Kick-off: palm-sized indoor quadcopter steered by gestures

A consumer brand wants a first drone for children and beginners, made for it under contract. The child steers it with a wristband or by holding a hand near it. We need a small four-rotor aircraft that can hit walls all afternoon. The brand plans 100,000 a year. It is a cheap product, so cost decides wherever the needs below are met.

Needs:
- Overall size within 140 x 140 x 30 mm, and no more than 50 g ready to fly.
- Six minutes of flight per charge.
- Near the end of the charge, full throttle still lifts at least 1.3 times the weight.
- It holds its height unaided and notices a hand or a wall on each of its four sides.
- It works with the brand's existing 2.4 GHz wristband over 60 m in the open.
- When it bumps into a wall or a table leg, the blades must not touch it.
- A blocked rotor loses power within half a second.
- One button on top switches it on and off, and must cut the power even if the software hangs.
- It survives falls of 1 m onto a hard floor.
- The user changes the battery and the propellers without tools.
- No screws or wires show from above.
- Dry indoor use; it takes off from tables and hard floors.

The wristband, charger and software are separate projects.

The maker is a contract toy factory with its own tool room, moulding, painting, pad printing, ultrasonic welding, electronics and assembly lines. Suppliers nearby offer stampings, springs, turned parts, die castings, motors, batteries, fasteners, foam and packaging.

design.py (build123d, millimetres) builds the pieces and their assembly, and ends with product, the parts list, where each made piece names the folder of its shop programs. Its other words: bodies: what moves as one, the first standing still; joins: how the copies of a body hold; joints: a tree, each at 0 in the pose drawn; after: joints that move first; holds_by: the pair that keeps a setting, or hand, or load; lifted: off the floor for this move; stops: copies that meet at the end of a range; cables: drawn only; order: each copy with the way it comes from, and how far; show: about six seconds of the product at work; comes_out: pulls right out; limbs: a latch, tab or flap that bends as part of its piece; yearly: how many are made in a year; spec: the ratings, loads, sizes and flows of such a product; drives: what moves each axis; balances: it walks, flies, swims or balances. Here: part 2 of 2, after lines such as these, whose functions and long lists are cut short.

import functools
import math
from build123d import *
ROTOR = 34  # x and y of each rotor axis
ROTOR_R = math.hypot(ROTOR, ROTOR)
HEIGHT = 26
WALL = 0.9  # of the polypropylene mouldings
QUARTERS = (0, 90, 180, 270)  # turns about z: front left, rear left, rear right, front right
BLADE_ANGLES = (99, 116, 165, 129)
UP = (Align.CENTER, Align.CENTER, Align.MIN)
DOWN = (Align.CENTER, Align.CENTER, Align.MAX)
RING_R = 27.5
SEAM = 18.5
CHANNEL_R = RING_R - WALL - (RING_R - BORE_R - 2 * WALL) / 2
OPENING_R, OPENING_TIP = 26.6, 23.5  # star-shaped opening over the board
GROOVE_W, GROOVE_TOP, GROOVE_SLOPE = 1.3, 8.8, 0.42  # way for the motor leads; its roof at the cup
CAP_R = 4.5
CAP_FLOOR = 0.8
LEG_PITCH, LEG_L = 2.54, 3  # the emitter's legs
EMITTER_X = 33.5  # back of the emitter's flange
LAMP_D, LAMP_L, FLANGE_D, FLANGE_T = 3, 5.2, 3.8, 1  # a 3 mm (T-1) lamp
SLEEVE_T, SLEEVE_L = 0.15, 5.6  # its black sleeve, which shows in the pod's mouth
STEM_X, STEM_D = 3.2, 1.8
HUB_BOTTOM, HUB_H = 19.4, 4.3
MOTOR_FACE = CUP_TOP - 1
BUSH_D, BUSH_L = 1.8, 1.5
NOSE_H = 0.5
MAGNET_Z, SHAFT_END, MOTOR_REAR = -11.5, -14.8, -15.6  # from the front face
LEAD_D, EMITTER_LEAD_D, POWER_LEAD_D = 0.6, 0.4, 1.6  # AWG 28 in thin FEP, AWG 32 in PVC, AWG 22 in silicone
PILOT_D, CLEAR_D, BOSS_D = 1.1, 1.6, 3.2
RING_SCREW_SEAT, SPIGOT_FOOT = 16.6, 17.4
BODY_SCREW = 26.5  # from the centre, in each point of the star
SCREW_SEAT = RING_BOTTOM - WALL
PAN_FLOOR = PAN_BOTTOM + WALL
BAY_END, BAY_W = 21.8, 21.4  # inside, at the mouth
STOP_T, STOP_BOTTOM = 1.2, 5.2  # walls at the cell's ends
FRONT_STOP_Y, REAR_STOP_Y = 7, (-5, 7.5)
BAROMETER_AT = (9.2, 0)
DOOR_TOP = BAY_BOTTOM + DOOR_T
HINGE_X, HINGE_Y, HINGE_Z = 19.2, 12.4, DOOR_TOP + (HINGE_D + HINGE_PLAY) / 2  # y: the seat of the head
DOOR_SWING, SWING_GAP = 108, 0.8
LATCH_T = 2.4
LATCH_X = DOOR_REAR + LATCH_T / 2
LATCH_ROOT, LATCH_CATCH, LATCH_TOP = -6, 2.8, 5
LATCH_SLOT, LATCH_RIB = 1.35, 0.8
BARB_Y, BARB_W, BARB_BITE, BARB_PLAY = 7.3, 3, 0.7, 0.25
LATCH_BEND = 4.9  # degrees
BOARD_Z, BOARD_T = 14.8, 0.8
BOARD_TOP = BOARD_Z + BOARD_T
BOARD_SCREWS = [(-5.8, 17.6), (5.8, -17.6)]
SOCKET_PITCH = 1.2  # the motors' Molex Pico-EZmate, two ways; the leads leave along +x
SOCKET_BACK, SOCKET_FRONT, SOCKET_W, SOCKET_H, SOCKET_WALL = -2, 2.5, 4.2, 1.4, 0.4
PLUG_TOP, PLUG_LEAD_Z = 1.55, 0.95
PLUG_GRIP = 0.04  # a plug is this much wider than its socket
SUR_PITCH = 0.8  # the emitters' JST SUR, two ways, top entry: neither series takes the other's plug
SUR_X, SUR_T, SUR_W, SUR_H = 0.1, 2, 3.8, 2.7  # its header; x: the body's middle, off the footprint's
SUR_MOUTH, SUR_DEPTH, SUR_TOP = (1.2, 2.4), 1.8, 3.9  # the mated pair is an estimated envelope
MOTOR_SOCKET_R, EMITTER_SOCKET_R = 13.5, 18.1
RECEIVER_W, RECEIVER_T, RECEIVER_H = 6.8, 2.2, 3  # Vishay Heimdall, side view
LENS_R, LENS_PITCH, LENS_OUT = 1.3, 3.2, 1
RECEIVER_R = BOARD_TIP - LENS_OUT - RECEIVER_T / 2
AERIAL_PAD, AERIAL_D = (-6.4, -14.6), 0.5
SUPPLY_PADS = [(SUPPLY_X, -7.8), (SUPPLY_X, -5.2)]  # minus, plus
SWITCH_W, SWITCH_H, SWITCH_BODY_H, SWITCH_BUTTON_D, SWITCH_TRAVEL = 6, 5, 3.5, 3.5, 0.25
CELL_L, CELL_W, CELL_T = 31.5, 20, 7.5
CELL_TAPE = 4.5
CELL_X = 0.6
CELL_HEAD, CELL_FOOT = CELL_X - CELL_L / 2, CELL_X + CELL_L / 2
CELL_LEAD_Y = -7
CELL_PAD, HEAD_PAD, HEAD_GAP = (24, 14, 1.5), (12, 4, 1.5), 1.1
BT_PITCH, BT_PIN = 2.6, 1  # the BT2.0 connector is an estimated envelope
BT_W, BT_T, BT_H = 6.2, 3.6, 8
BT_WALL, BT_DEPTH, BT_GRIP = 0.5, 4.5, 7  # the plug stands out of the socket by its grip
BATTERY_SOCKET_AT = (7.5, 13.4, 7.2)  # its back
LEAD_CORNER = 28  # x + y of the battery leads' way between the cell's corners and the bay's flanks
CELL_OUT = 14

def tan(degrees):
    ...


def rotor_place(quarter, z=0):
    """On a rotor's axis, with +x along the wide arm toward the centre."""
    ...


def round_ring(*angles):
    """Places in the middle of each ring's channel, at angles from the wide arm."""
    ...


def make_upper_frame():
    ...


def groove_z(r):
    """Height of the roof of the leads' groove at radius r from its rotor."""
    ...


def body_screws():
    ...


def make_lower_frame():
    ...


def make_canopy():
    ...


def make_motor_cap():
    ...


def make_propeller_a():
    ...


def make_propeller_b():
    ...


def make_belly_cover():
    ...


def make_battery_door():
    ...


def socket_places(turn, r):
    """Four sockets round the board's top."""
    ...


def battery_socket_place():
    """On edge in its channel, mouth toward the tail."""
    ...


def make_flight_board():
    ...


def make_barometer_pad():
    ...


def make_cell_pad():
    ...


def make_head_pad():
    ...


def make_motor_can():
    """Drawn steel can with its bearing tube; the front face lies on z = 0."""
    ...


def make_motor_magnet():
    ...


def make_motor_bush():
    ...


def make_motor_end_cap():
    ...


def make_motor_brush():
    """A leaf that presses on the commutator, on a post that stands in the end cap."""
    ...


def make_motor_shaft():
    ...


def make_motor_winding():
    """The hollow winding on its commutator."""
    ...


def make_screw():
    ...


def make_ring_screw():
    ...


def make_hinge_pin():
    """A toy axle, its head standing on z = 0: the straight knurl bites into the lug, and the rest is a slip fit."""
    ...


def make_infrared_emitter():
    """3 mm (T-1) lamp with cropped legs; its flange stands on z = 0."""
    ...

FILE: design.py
def make_emitter_sleeve():
    """Shrunk over the lamp and pinched shut round its legs, so that light leaves by the pod's mouth only."""
    with BuildPart() as sleeve:
        with Locations((0, 0, -SLEEVE_T)):
            Cylinder(FLANGE_D / 2 + SLEEVE_T, FLANGE_T + 2 * SLEEVE_T, align=UP)
        Cylinder(LAMP_D / 2 + SLEEVE_T, SLEEVE_L, align=UP)
        Cylinder(LAMP_D / 2, SLEEVE_L, align=UP, mode=Mode.SUBTRACT)
        add(make_infrared_emitter(), mode=Mode.SUBTRACT)
    return sleeve.part


def make_infrared_receiver():
    """TSOP75238 in side view: it stands on z = 0, and its two lenses look along +x."""
    with BuildPart() as receiver:
        Box(RECEIVER_T, RECEIVER_W, RECEIVER_H, align=UP)
        with Locations((RECEIVER_T / 2 + LENS_OUT - LENS_R, 0, RECEIVER_H / 2)), GridLocations(0, LENS_PITCH, 1, 2):
            Sphere(LENS_R, rotation=(0, 0, 180))
    return receiver.part


def plug_block(grip=0):
    """A Pico-EZmate plug, keyed by the two ears at its back."""
    long, wide, high = SOCKET_FRONT - SOCKET_BACK - SOCKET_WALL, SOCKET_W - 2 * SOCKET_WALL, PLUG_TOP - SOCKET_WALL
    with BuildPart() as block:
        with Locations((SOCKET_BACK + SOCKET_WALL, 0, SOCKET_WALL)):
            Box(long, wide - 0.6, high, align=(Align.MIN, Align.CENTER, Align.MIN))
            Box(long / 2, wide + grip, high, align=(Align.MIN, Align.CENTER, Align.MIN))
    return block.part


def make_lead_socket():
    with BuildPart() as socket:
        with Locations((SOCKET_BACK, 0, 0)):
            Box(SOCKET_FRONT - SOCKET_BACK, SOCKET_W, SOCKET_H, align=(Align.MIN, Align.CENTER, Align.MIN))
        add(plug_block(), mode=Mode.SUBTRACT)
    return socket.part


def make_lead_plug():
    with BuildPart() as plug:
        add(plug_block(PLUG_GRIP))
        chamfer(plug.edges().group_by(Axis.Z)[0], 0.15)
    return plug.part


def sur_nose(grip=0):
    """The part of a JST SUR plug that enters its header, keyed by two chamfers."""
    with BuildPart() as nose:
        with BuildSketch(Plane.XY.offset(SUR_H)) as section:
            with Locations((SUR_X, 0)):
                Rectangle(SUR_MOUTH[0], SUR_MOUTH[1] + grip)
            chamfer(section.vertices().group_by(Axis.X)[-1], 0.4)
        extrude(amount=-SUR_DEPTH)
    return nose.part


def make_emitter_socket():
    with BuildPart() as socket:
        with Locations((SUR_X, 0)):
            Box(SUR_T, SUR_W, SUR_H, align=UP)
        add(sur_nose(), mode=Mode.SUBTRACT)
    return socket.part


def make_emitter_plug():
    with BuildPart() as plug:
        add(sur_nose(PLUG_GRIP))
        chamfer(plug.edges().group_by(Axis.Z)[0], 0.2)
        with Locations((SUR_X, 0, SUR_H)):
            Box(SUR_MOUTH[0] + 0.2, SUR_W, SUR_TOP - SUR_H, align=UP)
    return plug.part


def bt_body(inset, z0, z1):
    """The battery connector's section, keyed by two chamfers."""
    with BuildPart() as body:
        with BuildSketch(Plane.XY.offset(z0)) as section:
            Rectangle(BT_W - 2 * inset, BT_T - 2 * inset)
            chamfer(section.vertices().group_by(Axis.Y)[-1], 0.9 - inset / 2)
        extrude(amount=z1 - z0)
    return body.part


def bt_grooves(*heights):
    """Grooves for the fingers across both broad faces."""
    with BuildPart() as grooves:
        with Locations(*[(0, side * BT_T / 2, z) for side in (-1, 1) for z in heights]):
            Cylinder(0.4, BT_W + 1, rotation=(0, 90, 0))
    return grooves.part


def make_battery_socket():
    with BuildPart() as socket:
        add(bt_body(0, 0, BT_H))
        add(bt_grooves(1, 2.4), mode=Mode.SUBTRACT)
        add(bt_body(BT_WALL, BT_H - BT_DEPTH, BT_H), mode=Mode.SUBTRACT)
        with GridLocations(BT_PITCH, 0, 2, 1), Locations((0, 0, BT_H - BT_DEPTH)):
            Cylinder(BT_PIN / 2, BT_DEPTH - 1, align=UP)
    return socket.part


def make_battery_plug():
    with BuildPart() as plug:
        add(bt_body(BT_WALL - PLUG_GRIP / 2, BT_H - BT_DEPTH, BT_H))
        chamfer(plug.edges().group_by(Axis.Z)[0], 0.15)
        add(bt_body(0, BT_H, BT_H + BT_GRIP))
        add(bt_grooves(*[BT_H + BT_GRIP * k / 5 for k in range(1, 5)]), mode=Mode.SUBTRACT)
        with GridLocations(BT_PITCH, 0, 2, 1):
            Cylinder(BT_PIN / 2, BT_H - 0.8, align=UP, mode=Mode.SUBTRACT)
    return plug.part


def make_cell():
    with BuildPart() as cell:
        with Locations((CELL_TAPE / 2, 0, 0)):
            Box(CELL_L - CELL_TAPE, CELL_W, CELL_T, align=UP)
        fillet(cell.edges().filter_by(Axis.X), 1.8)
        fillet(cell.faces().sort_by(Axis.X)[-1].edges(), 0.7)
    return cell.part


def make_cell_protection():
    with BuildPart() as strip:
        with Locations(((CELL_TAPE - CELL_L) / 2, 0, CELL_T / 2)):
            Box(CELL_TAPE, CELL_W - 1.2, CELL_T - 1.2)
        fillet(strip.faces().sort_by(Axis.X)[0].edges(), 0.5)
    return strip.part


def make_switch_body():
    side = SWITCH_W / 2
    leg = [(side - 0.3, 1), (side - 0.3, 1.3), (side + 0.7, 1.3), (side + 0.7, 0.3), (side + 1.5, 0.3), (side + 1.5, 0), (side + 0.4, 0), (side + 0.4, 1)]
    with BuildPart() as body:
        Box(SWITCH_W, SWITCH_W, SWITCH_BODY_H, align=UP)
        with Locations((0, 0, SWITCH_BODY_H)):
            Cylinder(SWITCH_BUTTON_D / 2 + 0.1, 0.8 + SWITCH_TRAVEL, align=DOWN, mode=Mode.SUBTRACT)
        for y in (-2.25, 2.25):
            with BuildSketch(Plane.XZ.offset(y)):
                Polygon(*leg, align=None)
                mirror(about=Plane.YZ)
            extrude(amount=0.35, both=True)
    return body.part


def make_switch_button():
    with BuildPart() as button:
        with Locations((0, 0, SWITCH_H)):
            Cylinder(SWITCH_BUTTON_D / 2, SWITCH_H - SWITCH_BODY_H + 0.8, align=DOWN)
        chamfer(button.edges().sort_by(Axis.Z)[-1], 0.15)
    return button.part


# ---- Cables

def cable(d, finish, place, points, body="airframe"):
    """A cable through (point, direction) pairs that are given in the coordinates of place."""
    turn = Rot(*place.orientation)
    return {"d": d, "finish": finish, "through": [[body, list((place * Pos(*p)).position), list((turn * Pos(*w)).position.normalized())] for p, w in points]}


def bent(corners, radius):
    """The (point, direction) pairs of straights between corners, joined by arcs."""
    corners = [Vector(corner) for corner in corners]
    ways = [(b - a).normalized() for a, b in zip(corners, corners[1:])]
    points = [(corners[0], ways[0])]
    for corner, before, after in zip(corners[1:], ways, ways[1:]):
        reach = radius * tan(before.get_angle(after) / 2)
        points += [(corner - before * reach, before), (corner + after * reach, after)]
    return [(tuple(point), tuple(way)) for point, way in [*points, (corners[-1], ways[-1])]]


def motor_lead(quarter, side, finish):
    """From the motor's end cap up the cap's slot, along the arm's groove, through the ring's floor and over a bow of slack into its plug."""
    y, plug_y, slot, bow = side * GROOVE_W / 4, side * SOCKET_PITCH / 2, CAP_R - 0.35, OPENING_R + 0.6
    plug, plug_z, sunk = ROTOR_R - MOTOR_SOCKET_R - SOCKET_FRONT, BOARD_TOP + PLUG_LEAD_Z, LEAD_D / 2 + 0.05
    well = [((0.65, y, MOTOR_FACE + MOTOR_REAR), (0.35, 0, -1)), ((slot - 3 * LEAD_D, y, CAP_FLOOR + LEAD_D / 2), (1, 0, 0))]
    climb = [(slot, y, CAP_FLOOR + 3.5 * LEAD_D), (slot, y, groove_z(slot) - sunk), (bow, y, groove_z(bow) - sunk), (plug - 1.5, plug_y, plug_z), (plug, plug_y, plug_z)]
    return cable(LEAD_D, finish, rotor_place(quarter), well + bent(climb, 3 * LEAD_D))


def emitter_lead(quarter, side, finish):
    """From an emitter's leg round the outside of the collar, up under the canopy and down into its plug."""
    leg, clear, plug, plug_z = EMITTER_X - LEG_L, BOSS_D / 2 + WALL + LEAD_D, EMITTER_SOCKET_R + SUR_X, BOARD_TOP + SUR_TOP
    radius = 3.5 * EMITTER_LEAD_D
    bow = plug_z + radius + 0.2
    plan = [(leg, LEG_PITCH / 2, SEAM), (leg - 0.7, LEG_PITCH / 2, SEAM), (BODY_SCREW + 1.3, clear, SEAM), (BODY_SCREW - 1.6, clear, SEAM),
            (plug + 2 * radius, SUR_PITCH / 2, bow), (plug, SUR_PITCH / 2, bow), (plug, SUR_PITCH / 2, plug_z)]
    return cable(EMITTER_LEAD_D, finish, Rot(0, 0, quarter), bent([(x, side * y, z) for x, y, z in plan], radius))


def supply_lead(pole, finish):
    """From the board down through the fork, across the bay's front and into the socket: over 30 mm, which lets the connector come out with the cell."""
    (x, y), (socket_x, socket_y, socket_z) = SUPPLY_PADS[pole], BATTERY_SOCKET_AT
    z = socket_z + (pole - 0.5) * BT_PITCH
    corners = [(x, y, BOARD_Z), (x, y, z), (x, LEAD_CORNER - x, z), (LEAD_CORNER - socket_y, socket_y, z), (socket_x, socket_y, z)]
    lead = cable(POWER_LEAD_D, finish, Location(), bent(corners, 3 * POWER_LEAD_D))
    lead["through"][-1][0] = "cell"
    return lead


def cell_lead(pole, finish):
    """From the plug across the bay's rear into the cell's protection strip: over 30 mm, so the plug stands clear of the pouch for fingers and charger."""
    (socket_x, y, socket_z), x = BATTERY_SOCKET_AT, CELL_HEAD - 3 * POWER_LEAD_D - 0.2
    z = socket_z + (pole - 0.5) * BT_PITCH
    corners = [(socket_x - BT_H - BT_GRIP, y, z), (y - LEAD_CORNER, y, z), (x, LEAD_CORNER + x, z), (x, CELL_LEAD_Y, z), (CELL_HEAD, CELL_LEAD_Y, z)]
    return cable(POWER_LEAD_D, finish, Location(), bent(corners, 3 * POWER_LEAD_D), "cell")


def aerial():
    """A quarter wave of wire, laid into the channel of the rear right ring."""
    def in_channel(angle):
        a = math.radians(angle)
        return (-ROTOR + CHANNEL_R * math.cos(a), -ROTOR + CHANNEL_R * math.sin(a), SEAM), (math.sin(a), -math.cos(a), 0)
    return cable(AERIAL_D, "white pvc", Location(), [((*AERIAL_PAD, BOARD_TOP), (0, 0, 1)), ((AERIAL_PAD[0] - 1, AERIAL_PAD[1] - 3.5, SEAM), (-0.3, -1, 0)), in_channel(8), in_channel(-20)])


def copies(name, count, first=1):
    return [f"{name}-{n}" for n in range(first, first + count)]


if __name__ == "__main__":
    cap, prop_a, prop_b, screw, ring_screw = make_motor_cap(), make_propeller_a(), make_propeller_b(), make_screw(), make_ring_screw()
    can, magnet, bush, end_cap, brush, shaft, winding = make_motor_can(), make_motor_magnet(), make_motor_bush(), make_motor_end_cap(), make_motor_brush(), make_motor_shaft(), make_motor_winding()
    emitter, sleeve, receiver, socket, plug = make_infrared_emitter(), make_emitter_sleeve(), make_infrared_receiver(), make_lead_socket(), make_lead_plug()
    emitter_socket, emitter_plug = make_emitter_socket(), make_emitter_plug()
    motor_sockets, emitter_sockets = socket_places(45, MOTOR_SOCKET_R), socket_places(0, EMITTER_SOCKET_R)
    motors = [rotor_place(q, MOTOR_FACE) for q in QUARTERS]
    emitters = [Rot(0, 0, q) * Location((EMITTER_X, 0, SEAM), (0, 90, 0)) for q in QUARTERS]
    props = [Location(rotor_place(q, HUB_BOTTOM).position, (0, 0, a)) for q, a in zip(QUARTERS, BLADE_ANGLES)]
    assembly = Compound(children=[
        Location() * make_lower_frame(),  # Lower frame-1
        Location() * make_upper_frame(),  # Upper frame-1
        Location() * make_canopy(),  # Canopy-1
        Location() * make_belly_cover(),  # Belly cover-1
        Location() * make_battery_door(),  # Battery door-1
        Location((HINGE_X, HINGE_Y, HINGE_Z), (-90, 0, 0)) * make_hinge_pin(),  # Hinge pin-1
        *[rotor_place(q) * cap for q in QUARTERS],  # Motor cap
        *[place * prop_a for place in props[0::2]],  # Propeller A
        *[place * prop_b for place in props[1::2]],  # Propeller B
        *[place * can for place in motors],  # Motor can
        *[place * magnet for place in motors],  # Motor magnet
        *[place * Pos(0, 0, z) * bush for place in motors for z in (NOSE_H - BUSH_L, MAGNET_Z)],  # Motor bush
        *[place * end_cap for place in motors],  # Motor end cap
        *[place * Rot(0, 0, turn) * brush for place in motors for turn in (0, 180)],  # Motor brush
        *[place * shaft for place in motors],  # Motor shaft
        *[place * winding for place in motors],  # Motor winding
        Location((0, 0, BOARD_Z)) * make_flight_board(),  # Flight board-1
        Location((STEM_X, 0, BOARD_TOP)) * make_switch_body(),  # Switch body-1
        Location((STEM_X, 0, BOARD_TOP)) * make_switch_button(),  # Switch button-1
        *[place * socket for place in motor_sockets],  # Lead socket
        *[place * plug for place in motor_sockets],  # Lead plug
        *[place * emitter_socket for place in emitter_sockets],  # Emitter socket
        *[place * emitter_plug for place in emitter_sockets],  # Emitter plug
        *[place * emitter for place in emitters],  # Infrared emitter
        *[place * sleeve for place in emitters],  # Emitter sleeve
        *[Rot(0, 0, q) * Location((RECEIVER_R, 0, BOARD_Z), (180, 0, 0)) * receiver for q in QUARTERS],  # Infrared receiver
        Location((*BAROMETER_AT, PAN_FLOOR)) * make_barometer_pad(),  # Barometer pad-1
        Location((CELL_X + CELL_TAPE / 2, 0, DOOR_TOP + CELL_T)) * make_cell_pad(),  # Cell pad-1
        Plane((CELL_HEAD, sum(REAR_STOP_Y) / 2, STOP_BOTTOM + HEAD_PAD[1] / 2), x_dir=(0, 1, 0), z_dir=(-1, 0, 0)).location * make_head_pad(),  # Head pad-1
        Location((CELL_X, 0, DOOR_TOP)) * make_cell(),  # Cell-1
        Location((CELL_X, 0, DOOR_TOP)) * make_cell_protection(),  # Cell protection-1
        battery_socket_place() * make_battery_socket(),  # Battery socket-1
        battery_socket_place() * make_battery_plug(),  # Battery plug-1
        *[Location((x, y, BOARD_TOP)) * screw for x, y in BOARD_SCREWS],  # Screw
        *[place * Location((0, 0, SCREW_SEAT), (180, 0, 0)) * screw for place in body_screws()],  # Screw
        *[place * Location((0, 0, RING_SCREW_SEAT), (180, 0, 0)) * ring_screw for place in round_ring(180)],  # Ring screw
    ])

BLUE = "#1e9bf5 plastic"
MOTOR = "coreless motor 7 x 16, shaft 1, 3.7 V, 1.5 A, 63000 rpm"
CELL = "lithium polymer pouch cell 752030, 3.7 V, 350 mAh, 25C, 50C peak, with 15 A protection board, thermistor on that board, and AWG 22 leads"
EMITTER = "infrared LED 3 mm, 940 nm, 100 mA, in a black heat-shrink sleeve"
SWITCH = "tactile switch 6 x 6 x 5, surface mount, 1.6 N"
ROTORS = ("front left rotor", "rear left rotor", "rear right rotor", "front right rotor")
PROPELLERS = ("Propeller A-1", "Propeller B-1", "Propeller A-2", "Propeller B-2")
SPINS = (-1, 1, -1, 1)  # A turns clockwise seen from above, B anticlockwise
LEAD_COLOURS = {-1: ("red plastic", "blue plastic"), 1: ("white plastic", "black plastic")}
FROM_ABOVE, FROM_BELOW = [0, 0, 1], [0, 0, -1]


def motor_parts(n):
    return [f"Motor {part}-{n}" for part in ("can", "magnet", "end cap", "shaft", "winding")] + copies("Motor bush", 2, 2 * n - 1) + copies("Motor brush", 2, 2 * n - 1)


def spin(turns):
    return {rotor: 360 * t for rotor, t in zip(ROTORS, turns)}


product = {
    "name": "Sky Drone gesture-controlled mini quadcopter",
    "yearly": 100000,
    "pieces": {
        "Lower frame": {"folder": "lower_frame", "material": "PP", "finish": BLUE},
        "Upper frame": {"folder": "upper_frame", "material": "PP", "finish": BLUE},
        "Canopy": {"folder": "canopy", "material": "PP", "finish": BLUE},
        "Belly cover": {"folder": "belly_cover", "material": "PP", "finish": BLUE},
        "Battery door": {"folder": "battery_door", "material": "PP", "finish": BLUE},
        "Motor cap": {"folder": "motor_cap", "material": "PP", "finish": BLUE},
        "Propeller A": {"folder": "propeller_a", "material": "PA6", "finish": "black plastic"},
        "Propeller B": {"folder": "propeller_b", "material": "PA6", "finish": "black plastic"},
        "Flight board": {"folder": "flight_board", "material": "FR4", "finish": "green"},
        "Barometer pad": {"folder": "barometer_pad", "material": "foam", "finish": "black foam"},
        "Cell pad": {"folder": "cell_pad", "material": "foam", "finish": "black foam"},
        "Head pad": {"folder": "head_pad", "material": "foam", "finish": "black foam"},
        "Motor can": {"bought": MOTOR, "material": "steel, nickel plated", "finish": "nickel", "grams": 0.95},
        "Motor magnet": {"bought": MOTOR, "material": "neodymium magnet", "finish": "nickel", "grams": 0.95},
        "Motor bush": {"bought": MOTOR, "material": "sintered bronze", "finish": "bronze", "grams": 0.02},
        "Motor end cap": {"bought": MOTOR, "material": "PBT", "finish": "white plastic", "grams": 0.05},
        "Motor brush": {"bought": MOTOR, "material": "silver alloy", "finish": "silver"},
        "Motor shaft": {"bought": MOTOR, "material": "stainless steel", "finish": "steel", "grams": 0.12},
        "Motor winding": {"bought": MOTOR, "material": "copper", "finish": "copper", "grams": 0.47},
        "Switch body": {"bought": SWITCH, "material": "pa6", "finish": "black plastic", "grams": 0.25},
        "Switch button": {"bought": SWITCH, "material": "pom", "finish": "grey plastic", "grams": 0.034},
        "Lead socket": {"bought": "board socket Molex Pico-EZmate 78171-0002, 2 pins, 1.2 mm, 3 A", "material": "lcp", "finish": "black plastic", "grams": 0.03},
        "Lead plug": {"bought": "plug Molex Pico-EZmate 78172-0002, 2 pins, 1.2 mm, 3 A on AWG 28", "material": "lcp", "finish": "white plastic", "grams": 0.03},
        "Emitter socket": {"bought": "board socket JST SUR BM02B-SURS-TF, 2 pins, 0.8 mm, 0.5 A", "material": "pa6", "finish": "white plastic", "grams": 0.03},
        "Emitter plug": {"bought": "plug JST SUR 02SUR-32S, 2 pins, 0.8 mm, 0.5 A on AWG 32", "material": "pa6", "finish": "white plastic", "grams": 0.02},
        "Infrared emitter": {"bought": EMITTER, "material": "epoxy", "finish": "clear", "grams": 0.1},
        "Emitter sleeve": {"bought": EMITTER, "material": "polyolefin", "finish": "black plastic", "grams": 0.012},
        "Infrared receiver": {"bought": "infrared receiver TSOP75238TR, 38 kHz, surface mount, side view", "material": "epoxy", "finish": "black plastic", "grams": 0.08},
        "Cell": {"bought": CELL, "material": "foil pouch, lithium polymer", "finish": "silver foil", "grams": 8.6},
        "Cell protection": {"bought": CELL, "material": "circuit board under polyimide tape", "finish": "yellow tape", "grams": 0.5},
        "Battery socket": {"bought": "cable socket BT2.0, 2 bullet pins of 1 mm, 9 A, 15 A peak", "material": "pa6", "finish": "white plastic", "grams": 0.25},
        "Battery plug": {"bought": "plug BT2.0, 2 poles, 9 A, 15 A peak", "material": "pa6", "finish": "white plastic", "grams": 0.25},
        "Hinge pin": {"bought": "stainless steel axle pin 1 x 24, flat head, knurled to 1.3 under it", "material": "stainless steel 304", "finish": "steel"},
        "Screw": {"bought": "TAPPING 1.4x5"},
        "Ring screw": {"bought": "TAPPING 1.2x3.5"},
    },
    "bodies": {
        "airframe": ["Lower frame-1"],
        **{rotor: [f"Motor shaft-{n}", f"Motor winding-{n}", prop] for n, (rotor, prop) in enumerate(zip(ROTORS, PROPELLERS), 1)},
        "door": ["Battery door-1"],
        # Plug and socket hang on their leads; they come out with the cell and are pulled apart in the open
        "cell": ["Cell-1", "Cell protection-1", "Cell pad-1", "Head pad-1", "Battery plug-1", "Battery socket-1"],
        "switch button": ["Switch button-1"],
    },
    "joins": [
        *[[f"Motor can-{n}", "Lower frame-1", "press"] for n in range(1, 5)],
        *[[f"Motor cap-{n}", "Lower frame-1", "snap"] for n in range(1, 5)],
        *[[prop, f"Motor shaft-{n}", "press"] for n, prop in enumerate(PROPELLERS, 1)],
        *[[part, "Flight board-1", "solder"] for part in ["Switch body-1", *copies("Infrared receiver", 4), *copies("Lead socket", 4), *copies("Emitter socket", 4)]],
        # The plugs hold by the friction of their contacts and are pulled by hand
        *[[f"{kind} plug-{n}", f"{kind} socket-{n}", "press"] for kind in ("Lead", "Emitter") for n in range(1, 5)],
        ["Battery plug-1", "Battery socket-1", "press"],
        ["Cell pad-1", "Cell-1", "glue"],  # self-adhesive
        ["Head pad-1", "Cell protection-1", "glue"],  # self-adhesive
        ["Hinge pin-1", "Belly cover-1", "press"],
        # Crush ribs hold the stack of shells while it is turned over for its screws
        ["Belly cover-1", "Lower frame-1", "press"],
        ["Canopy-1", "Lower frame-1", "press"],
    ],
    "joints": [
        *[{"name": rotor, "type": "hinge", "on": "airframe", "moves": rotor, "at": list(rotor_place(q, MOTOR_FACE).position), "axis": [0, 0, way]} for rotor, q, way in zip(ROTORS, QUARTERS, SPINS)],
        {"name": "door", "type": "hinge", "on": "airframe", "moves": "door", "at": [HINGE_X, 0, HINGE_Z], "axis": [0, -1, 0], "range": [0, DOOR_SWING],
         "after": {"latch": LATCH_BEND}, "holds_by": ["Battery door-1", "Belly cover-1"], "lifted": True},
        {"name": "cell", "type": "slide", "on": "airframe", "moves": "cell", "at": [CELL_X, 0, DOOR_TOP], "axis": [0, 0, -1], "range": [0, CELL_OUT],
         "after": {"latch": LATCH_BEND, "door": DOOR_SWING}, "comes_out": True, "holds_by": ["Cell-1", "Battery door-1"], "lifted": True},
        {"name": "switch", "type": "slide", "on": "airframe", "moves": "switch button", "at": [STEM_X, 0, BOARD_TOP + SWITCH_H], "axis": [0, 0, -1], "range": [0, SWITCH_TRAVEL]},
    ],
    "limbs": [
        {"name": "latch", "of": "Battery door-1", "box": [[-BAY_END - 1, LATCH_ROOT, 0], [LATCH_X + (LATCH_T + LATCH_SLOT) / 2, BARB_Y + BARB_W / 2 + 0.5, LATCH_TOP + 0.1]],
         "at": [LATCH_X, LATCH_ROOT, LATCH_CATCH], "axis": [0, 0, -1], "range": [0, LATCH_BEND]},
    ],
    "stops": [{"joint": "door", "at": 0, "between": ["Battery door-1", "Belly cover-1"]}, {"joint": "door", "at": DOOR_SWING, "between": ["Battery door-1", "Belly cover-1"]}],
    # Direct drive, 0.55 mN m per A and 0.85 ohm: 0.75 mN m at the rated 1.5 A, 1.6 at the 3 A to which the board holds it. The propellers take 0.67 mN m at 30000 rpm and lift 63 g together.
    # With 0.08 ohm in the supply and 0.07 in each branch, full throttle lifts 87 g at 4.2 V, 73 g at 3.7 V and 68 g at 3.5 V: 1.85, 1.55 and 1.45 times its 47 g. A hover takes 25900 rpm.
    "drives": [{"joint": rotor, "by": [f"Motor can-{n}", f"Motor shaft-{n}"], "rated": 0.00075, "peak": 0.0016, "speed": 180000, "brake": False} for n, rotor in enumerate(ROTORS, 1)],
    "balances": True,
    # Rails: the cell's 3.7 V (8.75 A, 17.5 A peak) passes its protection strip, the connector (9 A, 15 A peak) and AWG 22 leads to J9 and the main switch Q9 (35 A).
    #   Behind Q9, VBAT carries 3 A in a hover, 6 A at full throttle and at most 12 A while four motors start. 3.0 V from regulator U5, 50 mA.
    # Motors: VBAT, switched low-side by Q1 to Q4 (AO3400A, 5.7 A) with flyback diodes D1 to D4; two AWG 28 leads each to sockets J1 to J4 (3 A). No brakes, no encoders.
    #   U1 reads each motor's current on its shunt, R19 to R22 (60 mV or 82 counts at 3 A), shortens the pulses to hold it to 3 A, and cuts all four when one stays blocked for 0.3 s.
    # Emitters: VBAT through 43 ohms, pulses of 42 to 66 mA switched in turn by Q5 to Q8; two AWG 32 leads each to sockets J5 to J8 (0.5 A), which take no motor's plug. Resistors hold all eight gates low.
    # Receivers U6 to U9, one under each pod, motion sensor U2, barometer U3, radio U4 and lamps sit on the board and take 3.0 V.
    # Stop: the power button SW1 toggles latch U10, which opens Q9 and disables U5, and so cuts motors and logic without the processor. Off, the board takes about 2 uA.
    #   U1 can also switch off, on a flat cell.
    # The processor's firmware is not part of this design. The last cable is the aerial, whose far end is free.
    "cables": [
        *[motor_lead(q, side, colour) for q, way in zip(QUARTERS, SPINS) for side, colour in zip((1, -1), LEAD_COLOURS[way])],
        *[emitter_lead(q, side, colour) for q in QUARTERS for side, colour in ((1, "yellow plastic"), (-1, "black plastic"))],
        *[lead(pole, colour) for lead in (supply_lead, cell_lead) for pole, colour in enumerate(("black silicone", "red silicone"))],
        aerial(),
    ],
    "order": [
        {"group": "board", "steps": [
            {"put": ["Flight board-1"]},
            {"put": ["Switch body-1", "Switch button-1"], "from": FROM_ABOVE, "travel": 10},
            {"put": copies("Lead socket", 4) + copies("Emitter socket", 4), "from": FROM_ABOVE, "travel": 10},
            {"put": copies("Infrared receiver", 4), "from": FROM_BELOW, "travel": 10}]},
        # Each motor's leads are pressed between the ribs of their groove before its cap goes on
        {"group": "frame", "steps": [
            {"put": ["Lower frame-1"]},
            *[{"put": motor_parts(n), "from": FROM_BELOW, "travel": 25} for n in range(1, 5)],
            {"put": copies("Motor cap", 4), "from": FROM_BELOW, "travel": 15}]},
        # The belly cover stands in the nest, and all the rest is stacked on it
        {"put": ["Belly cover-1"]},
        {"put": ["Barometer pad-1"], "from": FROM_ABOVE, "travel": 10},
        {"put": ["@board"], "from": FROM_ABOVE, "travel": 15},
        {"put": copies("Screw", 2), "from": FROM_ABOVE, "travel": 15},
        {"put": ["@frame"], "from": FROM_ABOVE, "travel": 25},
        # The plugs come crimped to the motors' and emitters' leads
        {"put": copies("Lead plug", 4) + copies("Emitter plug", 4), "from": FROM_ABOVE, "travel": 10},
        *[{"put": [f"Infrared emitter-{n}", f"Emitter sleeve-{n}"], "from": FROM_ABOVE, "travel": 10} for n in range(1, 5)],
        {"put": ["Upper frame-1"], "from": FROM_ABOVE, "travel": 15},
        {"put": ["Canopy-1"], "from": FROM_ABOVE, "travel": 15},
        {"put": copies("Screw", 4, 3) + copies("Ring screw", 4), "from": FROM_BELOW, "travel": 25},
        # The socket is on the board's leads from the start and passes the bay's roof with the board; the plug is on the cell's leads
        {"group": "connector", "steps": [{"put": ["Battery socket-1"]}, {"put": ["Battery plug-1"], "from": [-1, 0, 0], "travel": 10}]},
        {"put": ["@connector"], "from": FROM_BELOW, "travel": 15},
        {"group": "cell", "steps": [{"put": ["Cell-1", "Cell protection-1"]}, {"put": ["Cell pad-1"], "from": FROM_ABOVE, "travel": 10}, {"put": ["Head pad-1"], "from": [-1, 0, 0], "travel": 10}]},
        {"put": ["@cell"], "from": FROM_BELOW, "travel": 15},
        {"put": ["Battery door-1"], "from": FROM_BELOW, "travel": 10},
        {"put": ["Hinge pin-1"], "from": [0, 1, 0], "travel": 28},
        {"put": list(PROPELLERS), "from": FROM_ABOVE, "travel": 10},
    ],
    "show": [
        {"move": {"switch": SWITCH_TRAVEL}, "seconds": 0.4},
        {"move": {"switch": 0}, "light": True, "seconds": 0.3},
        {"move": spin((1, 1, 1, 1)), "seconds": 0.8, "steady": True},
        {"move": spin((6, 6, 6, 6)), "seconds": 1.4, "steady": True},
        {"move": spin((9, 11, 11, 9)), "seconds": 1.2, "steady": True},
        {"move": spin((14, 14, 16, 12)), "seconds": 1.2, "steady": True},
        {"move": spin((15, 15, 17, 13)), "seconds": 0.8, "steady": True},
    ],
    "spec": {"size": [2 * (ROTOR + RING_R), 2 * (ROTOR + RING_R), HEIGHT], "grams": 47, "volts": 3.7, "watts": 13.9, "run_hours": 0.093},
}
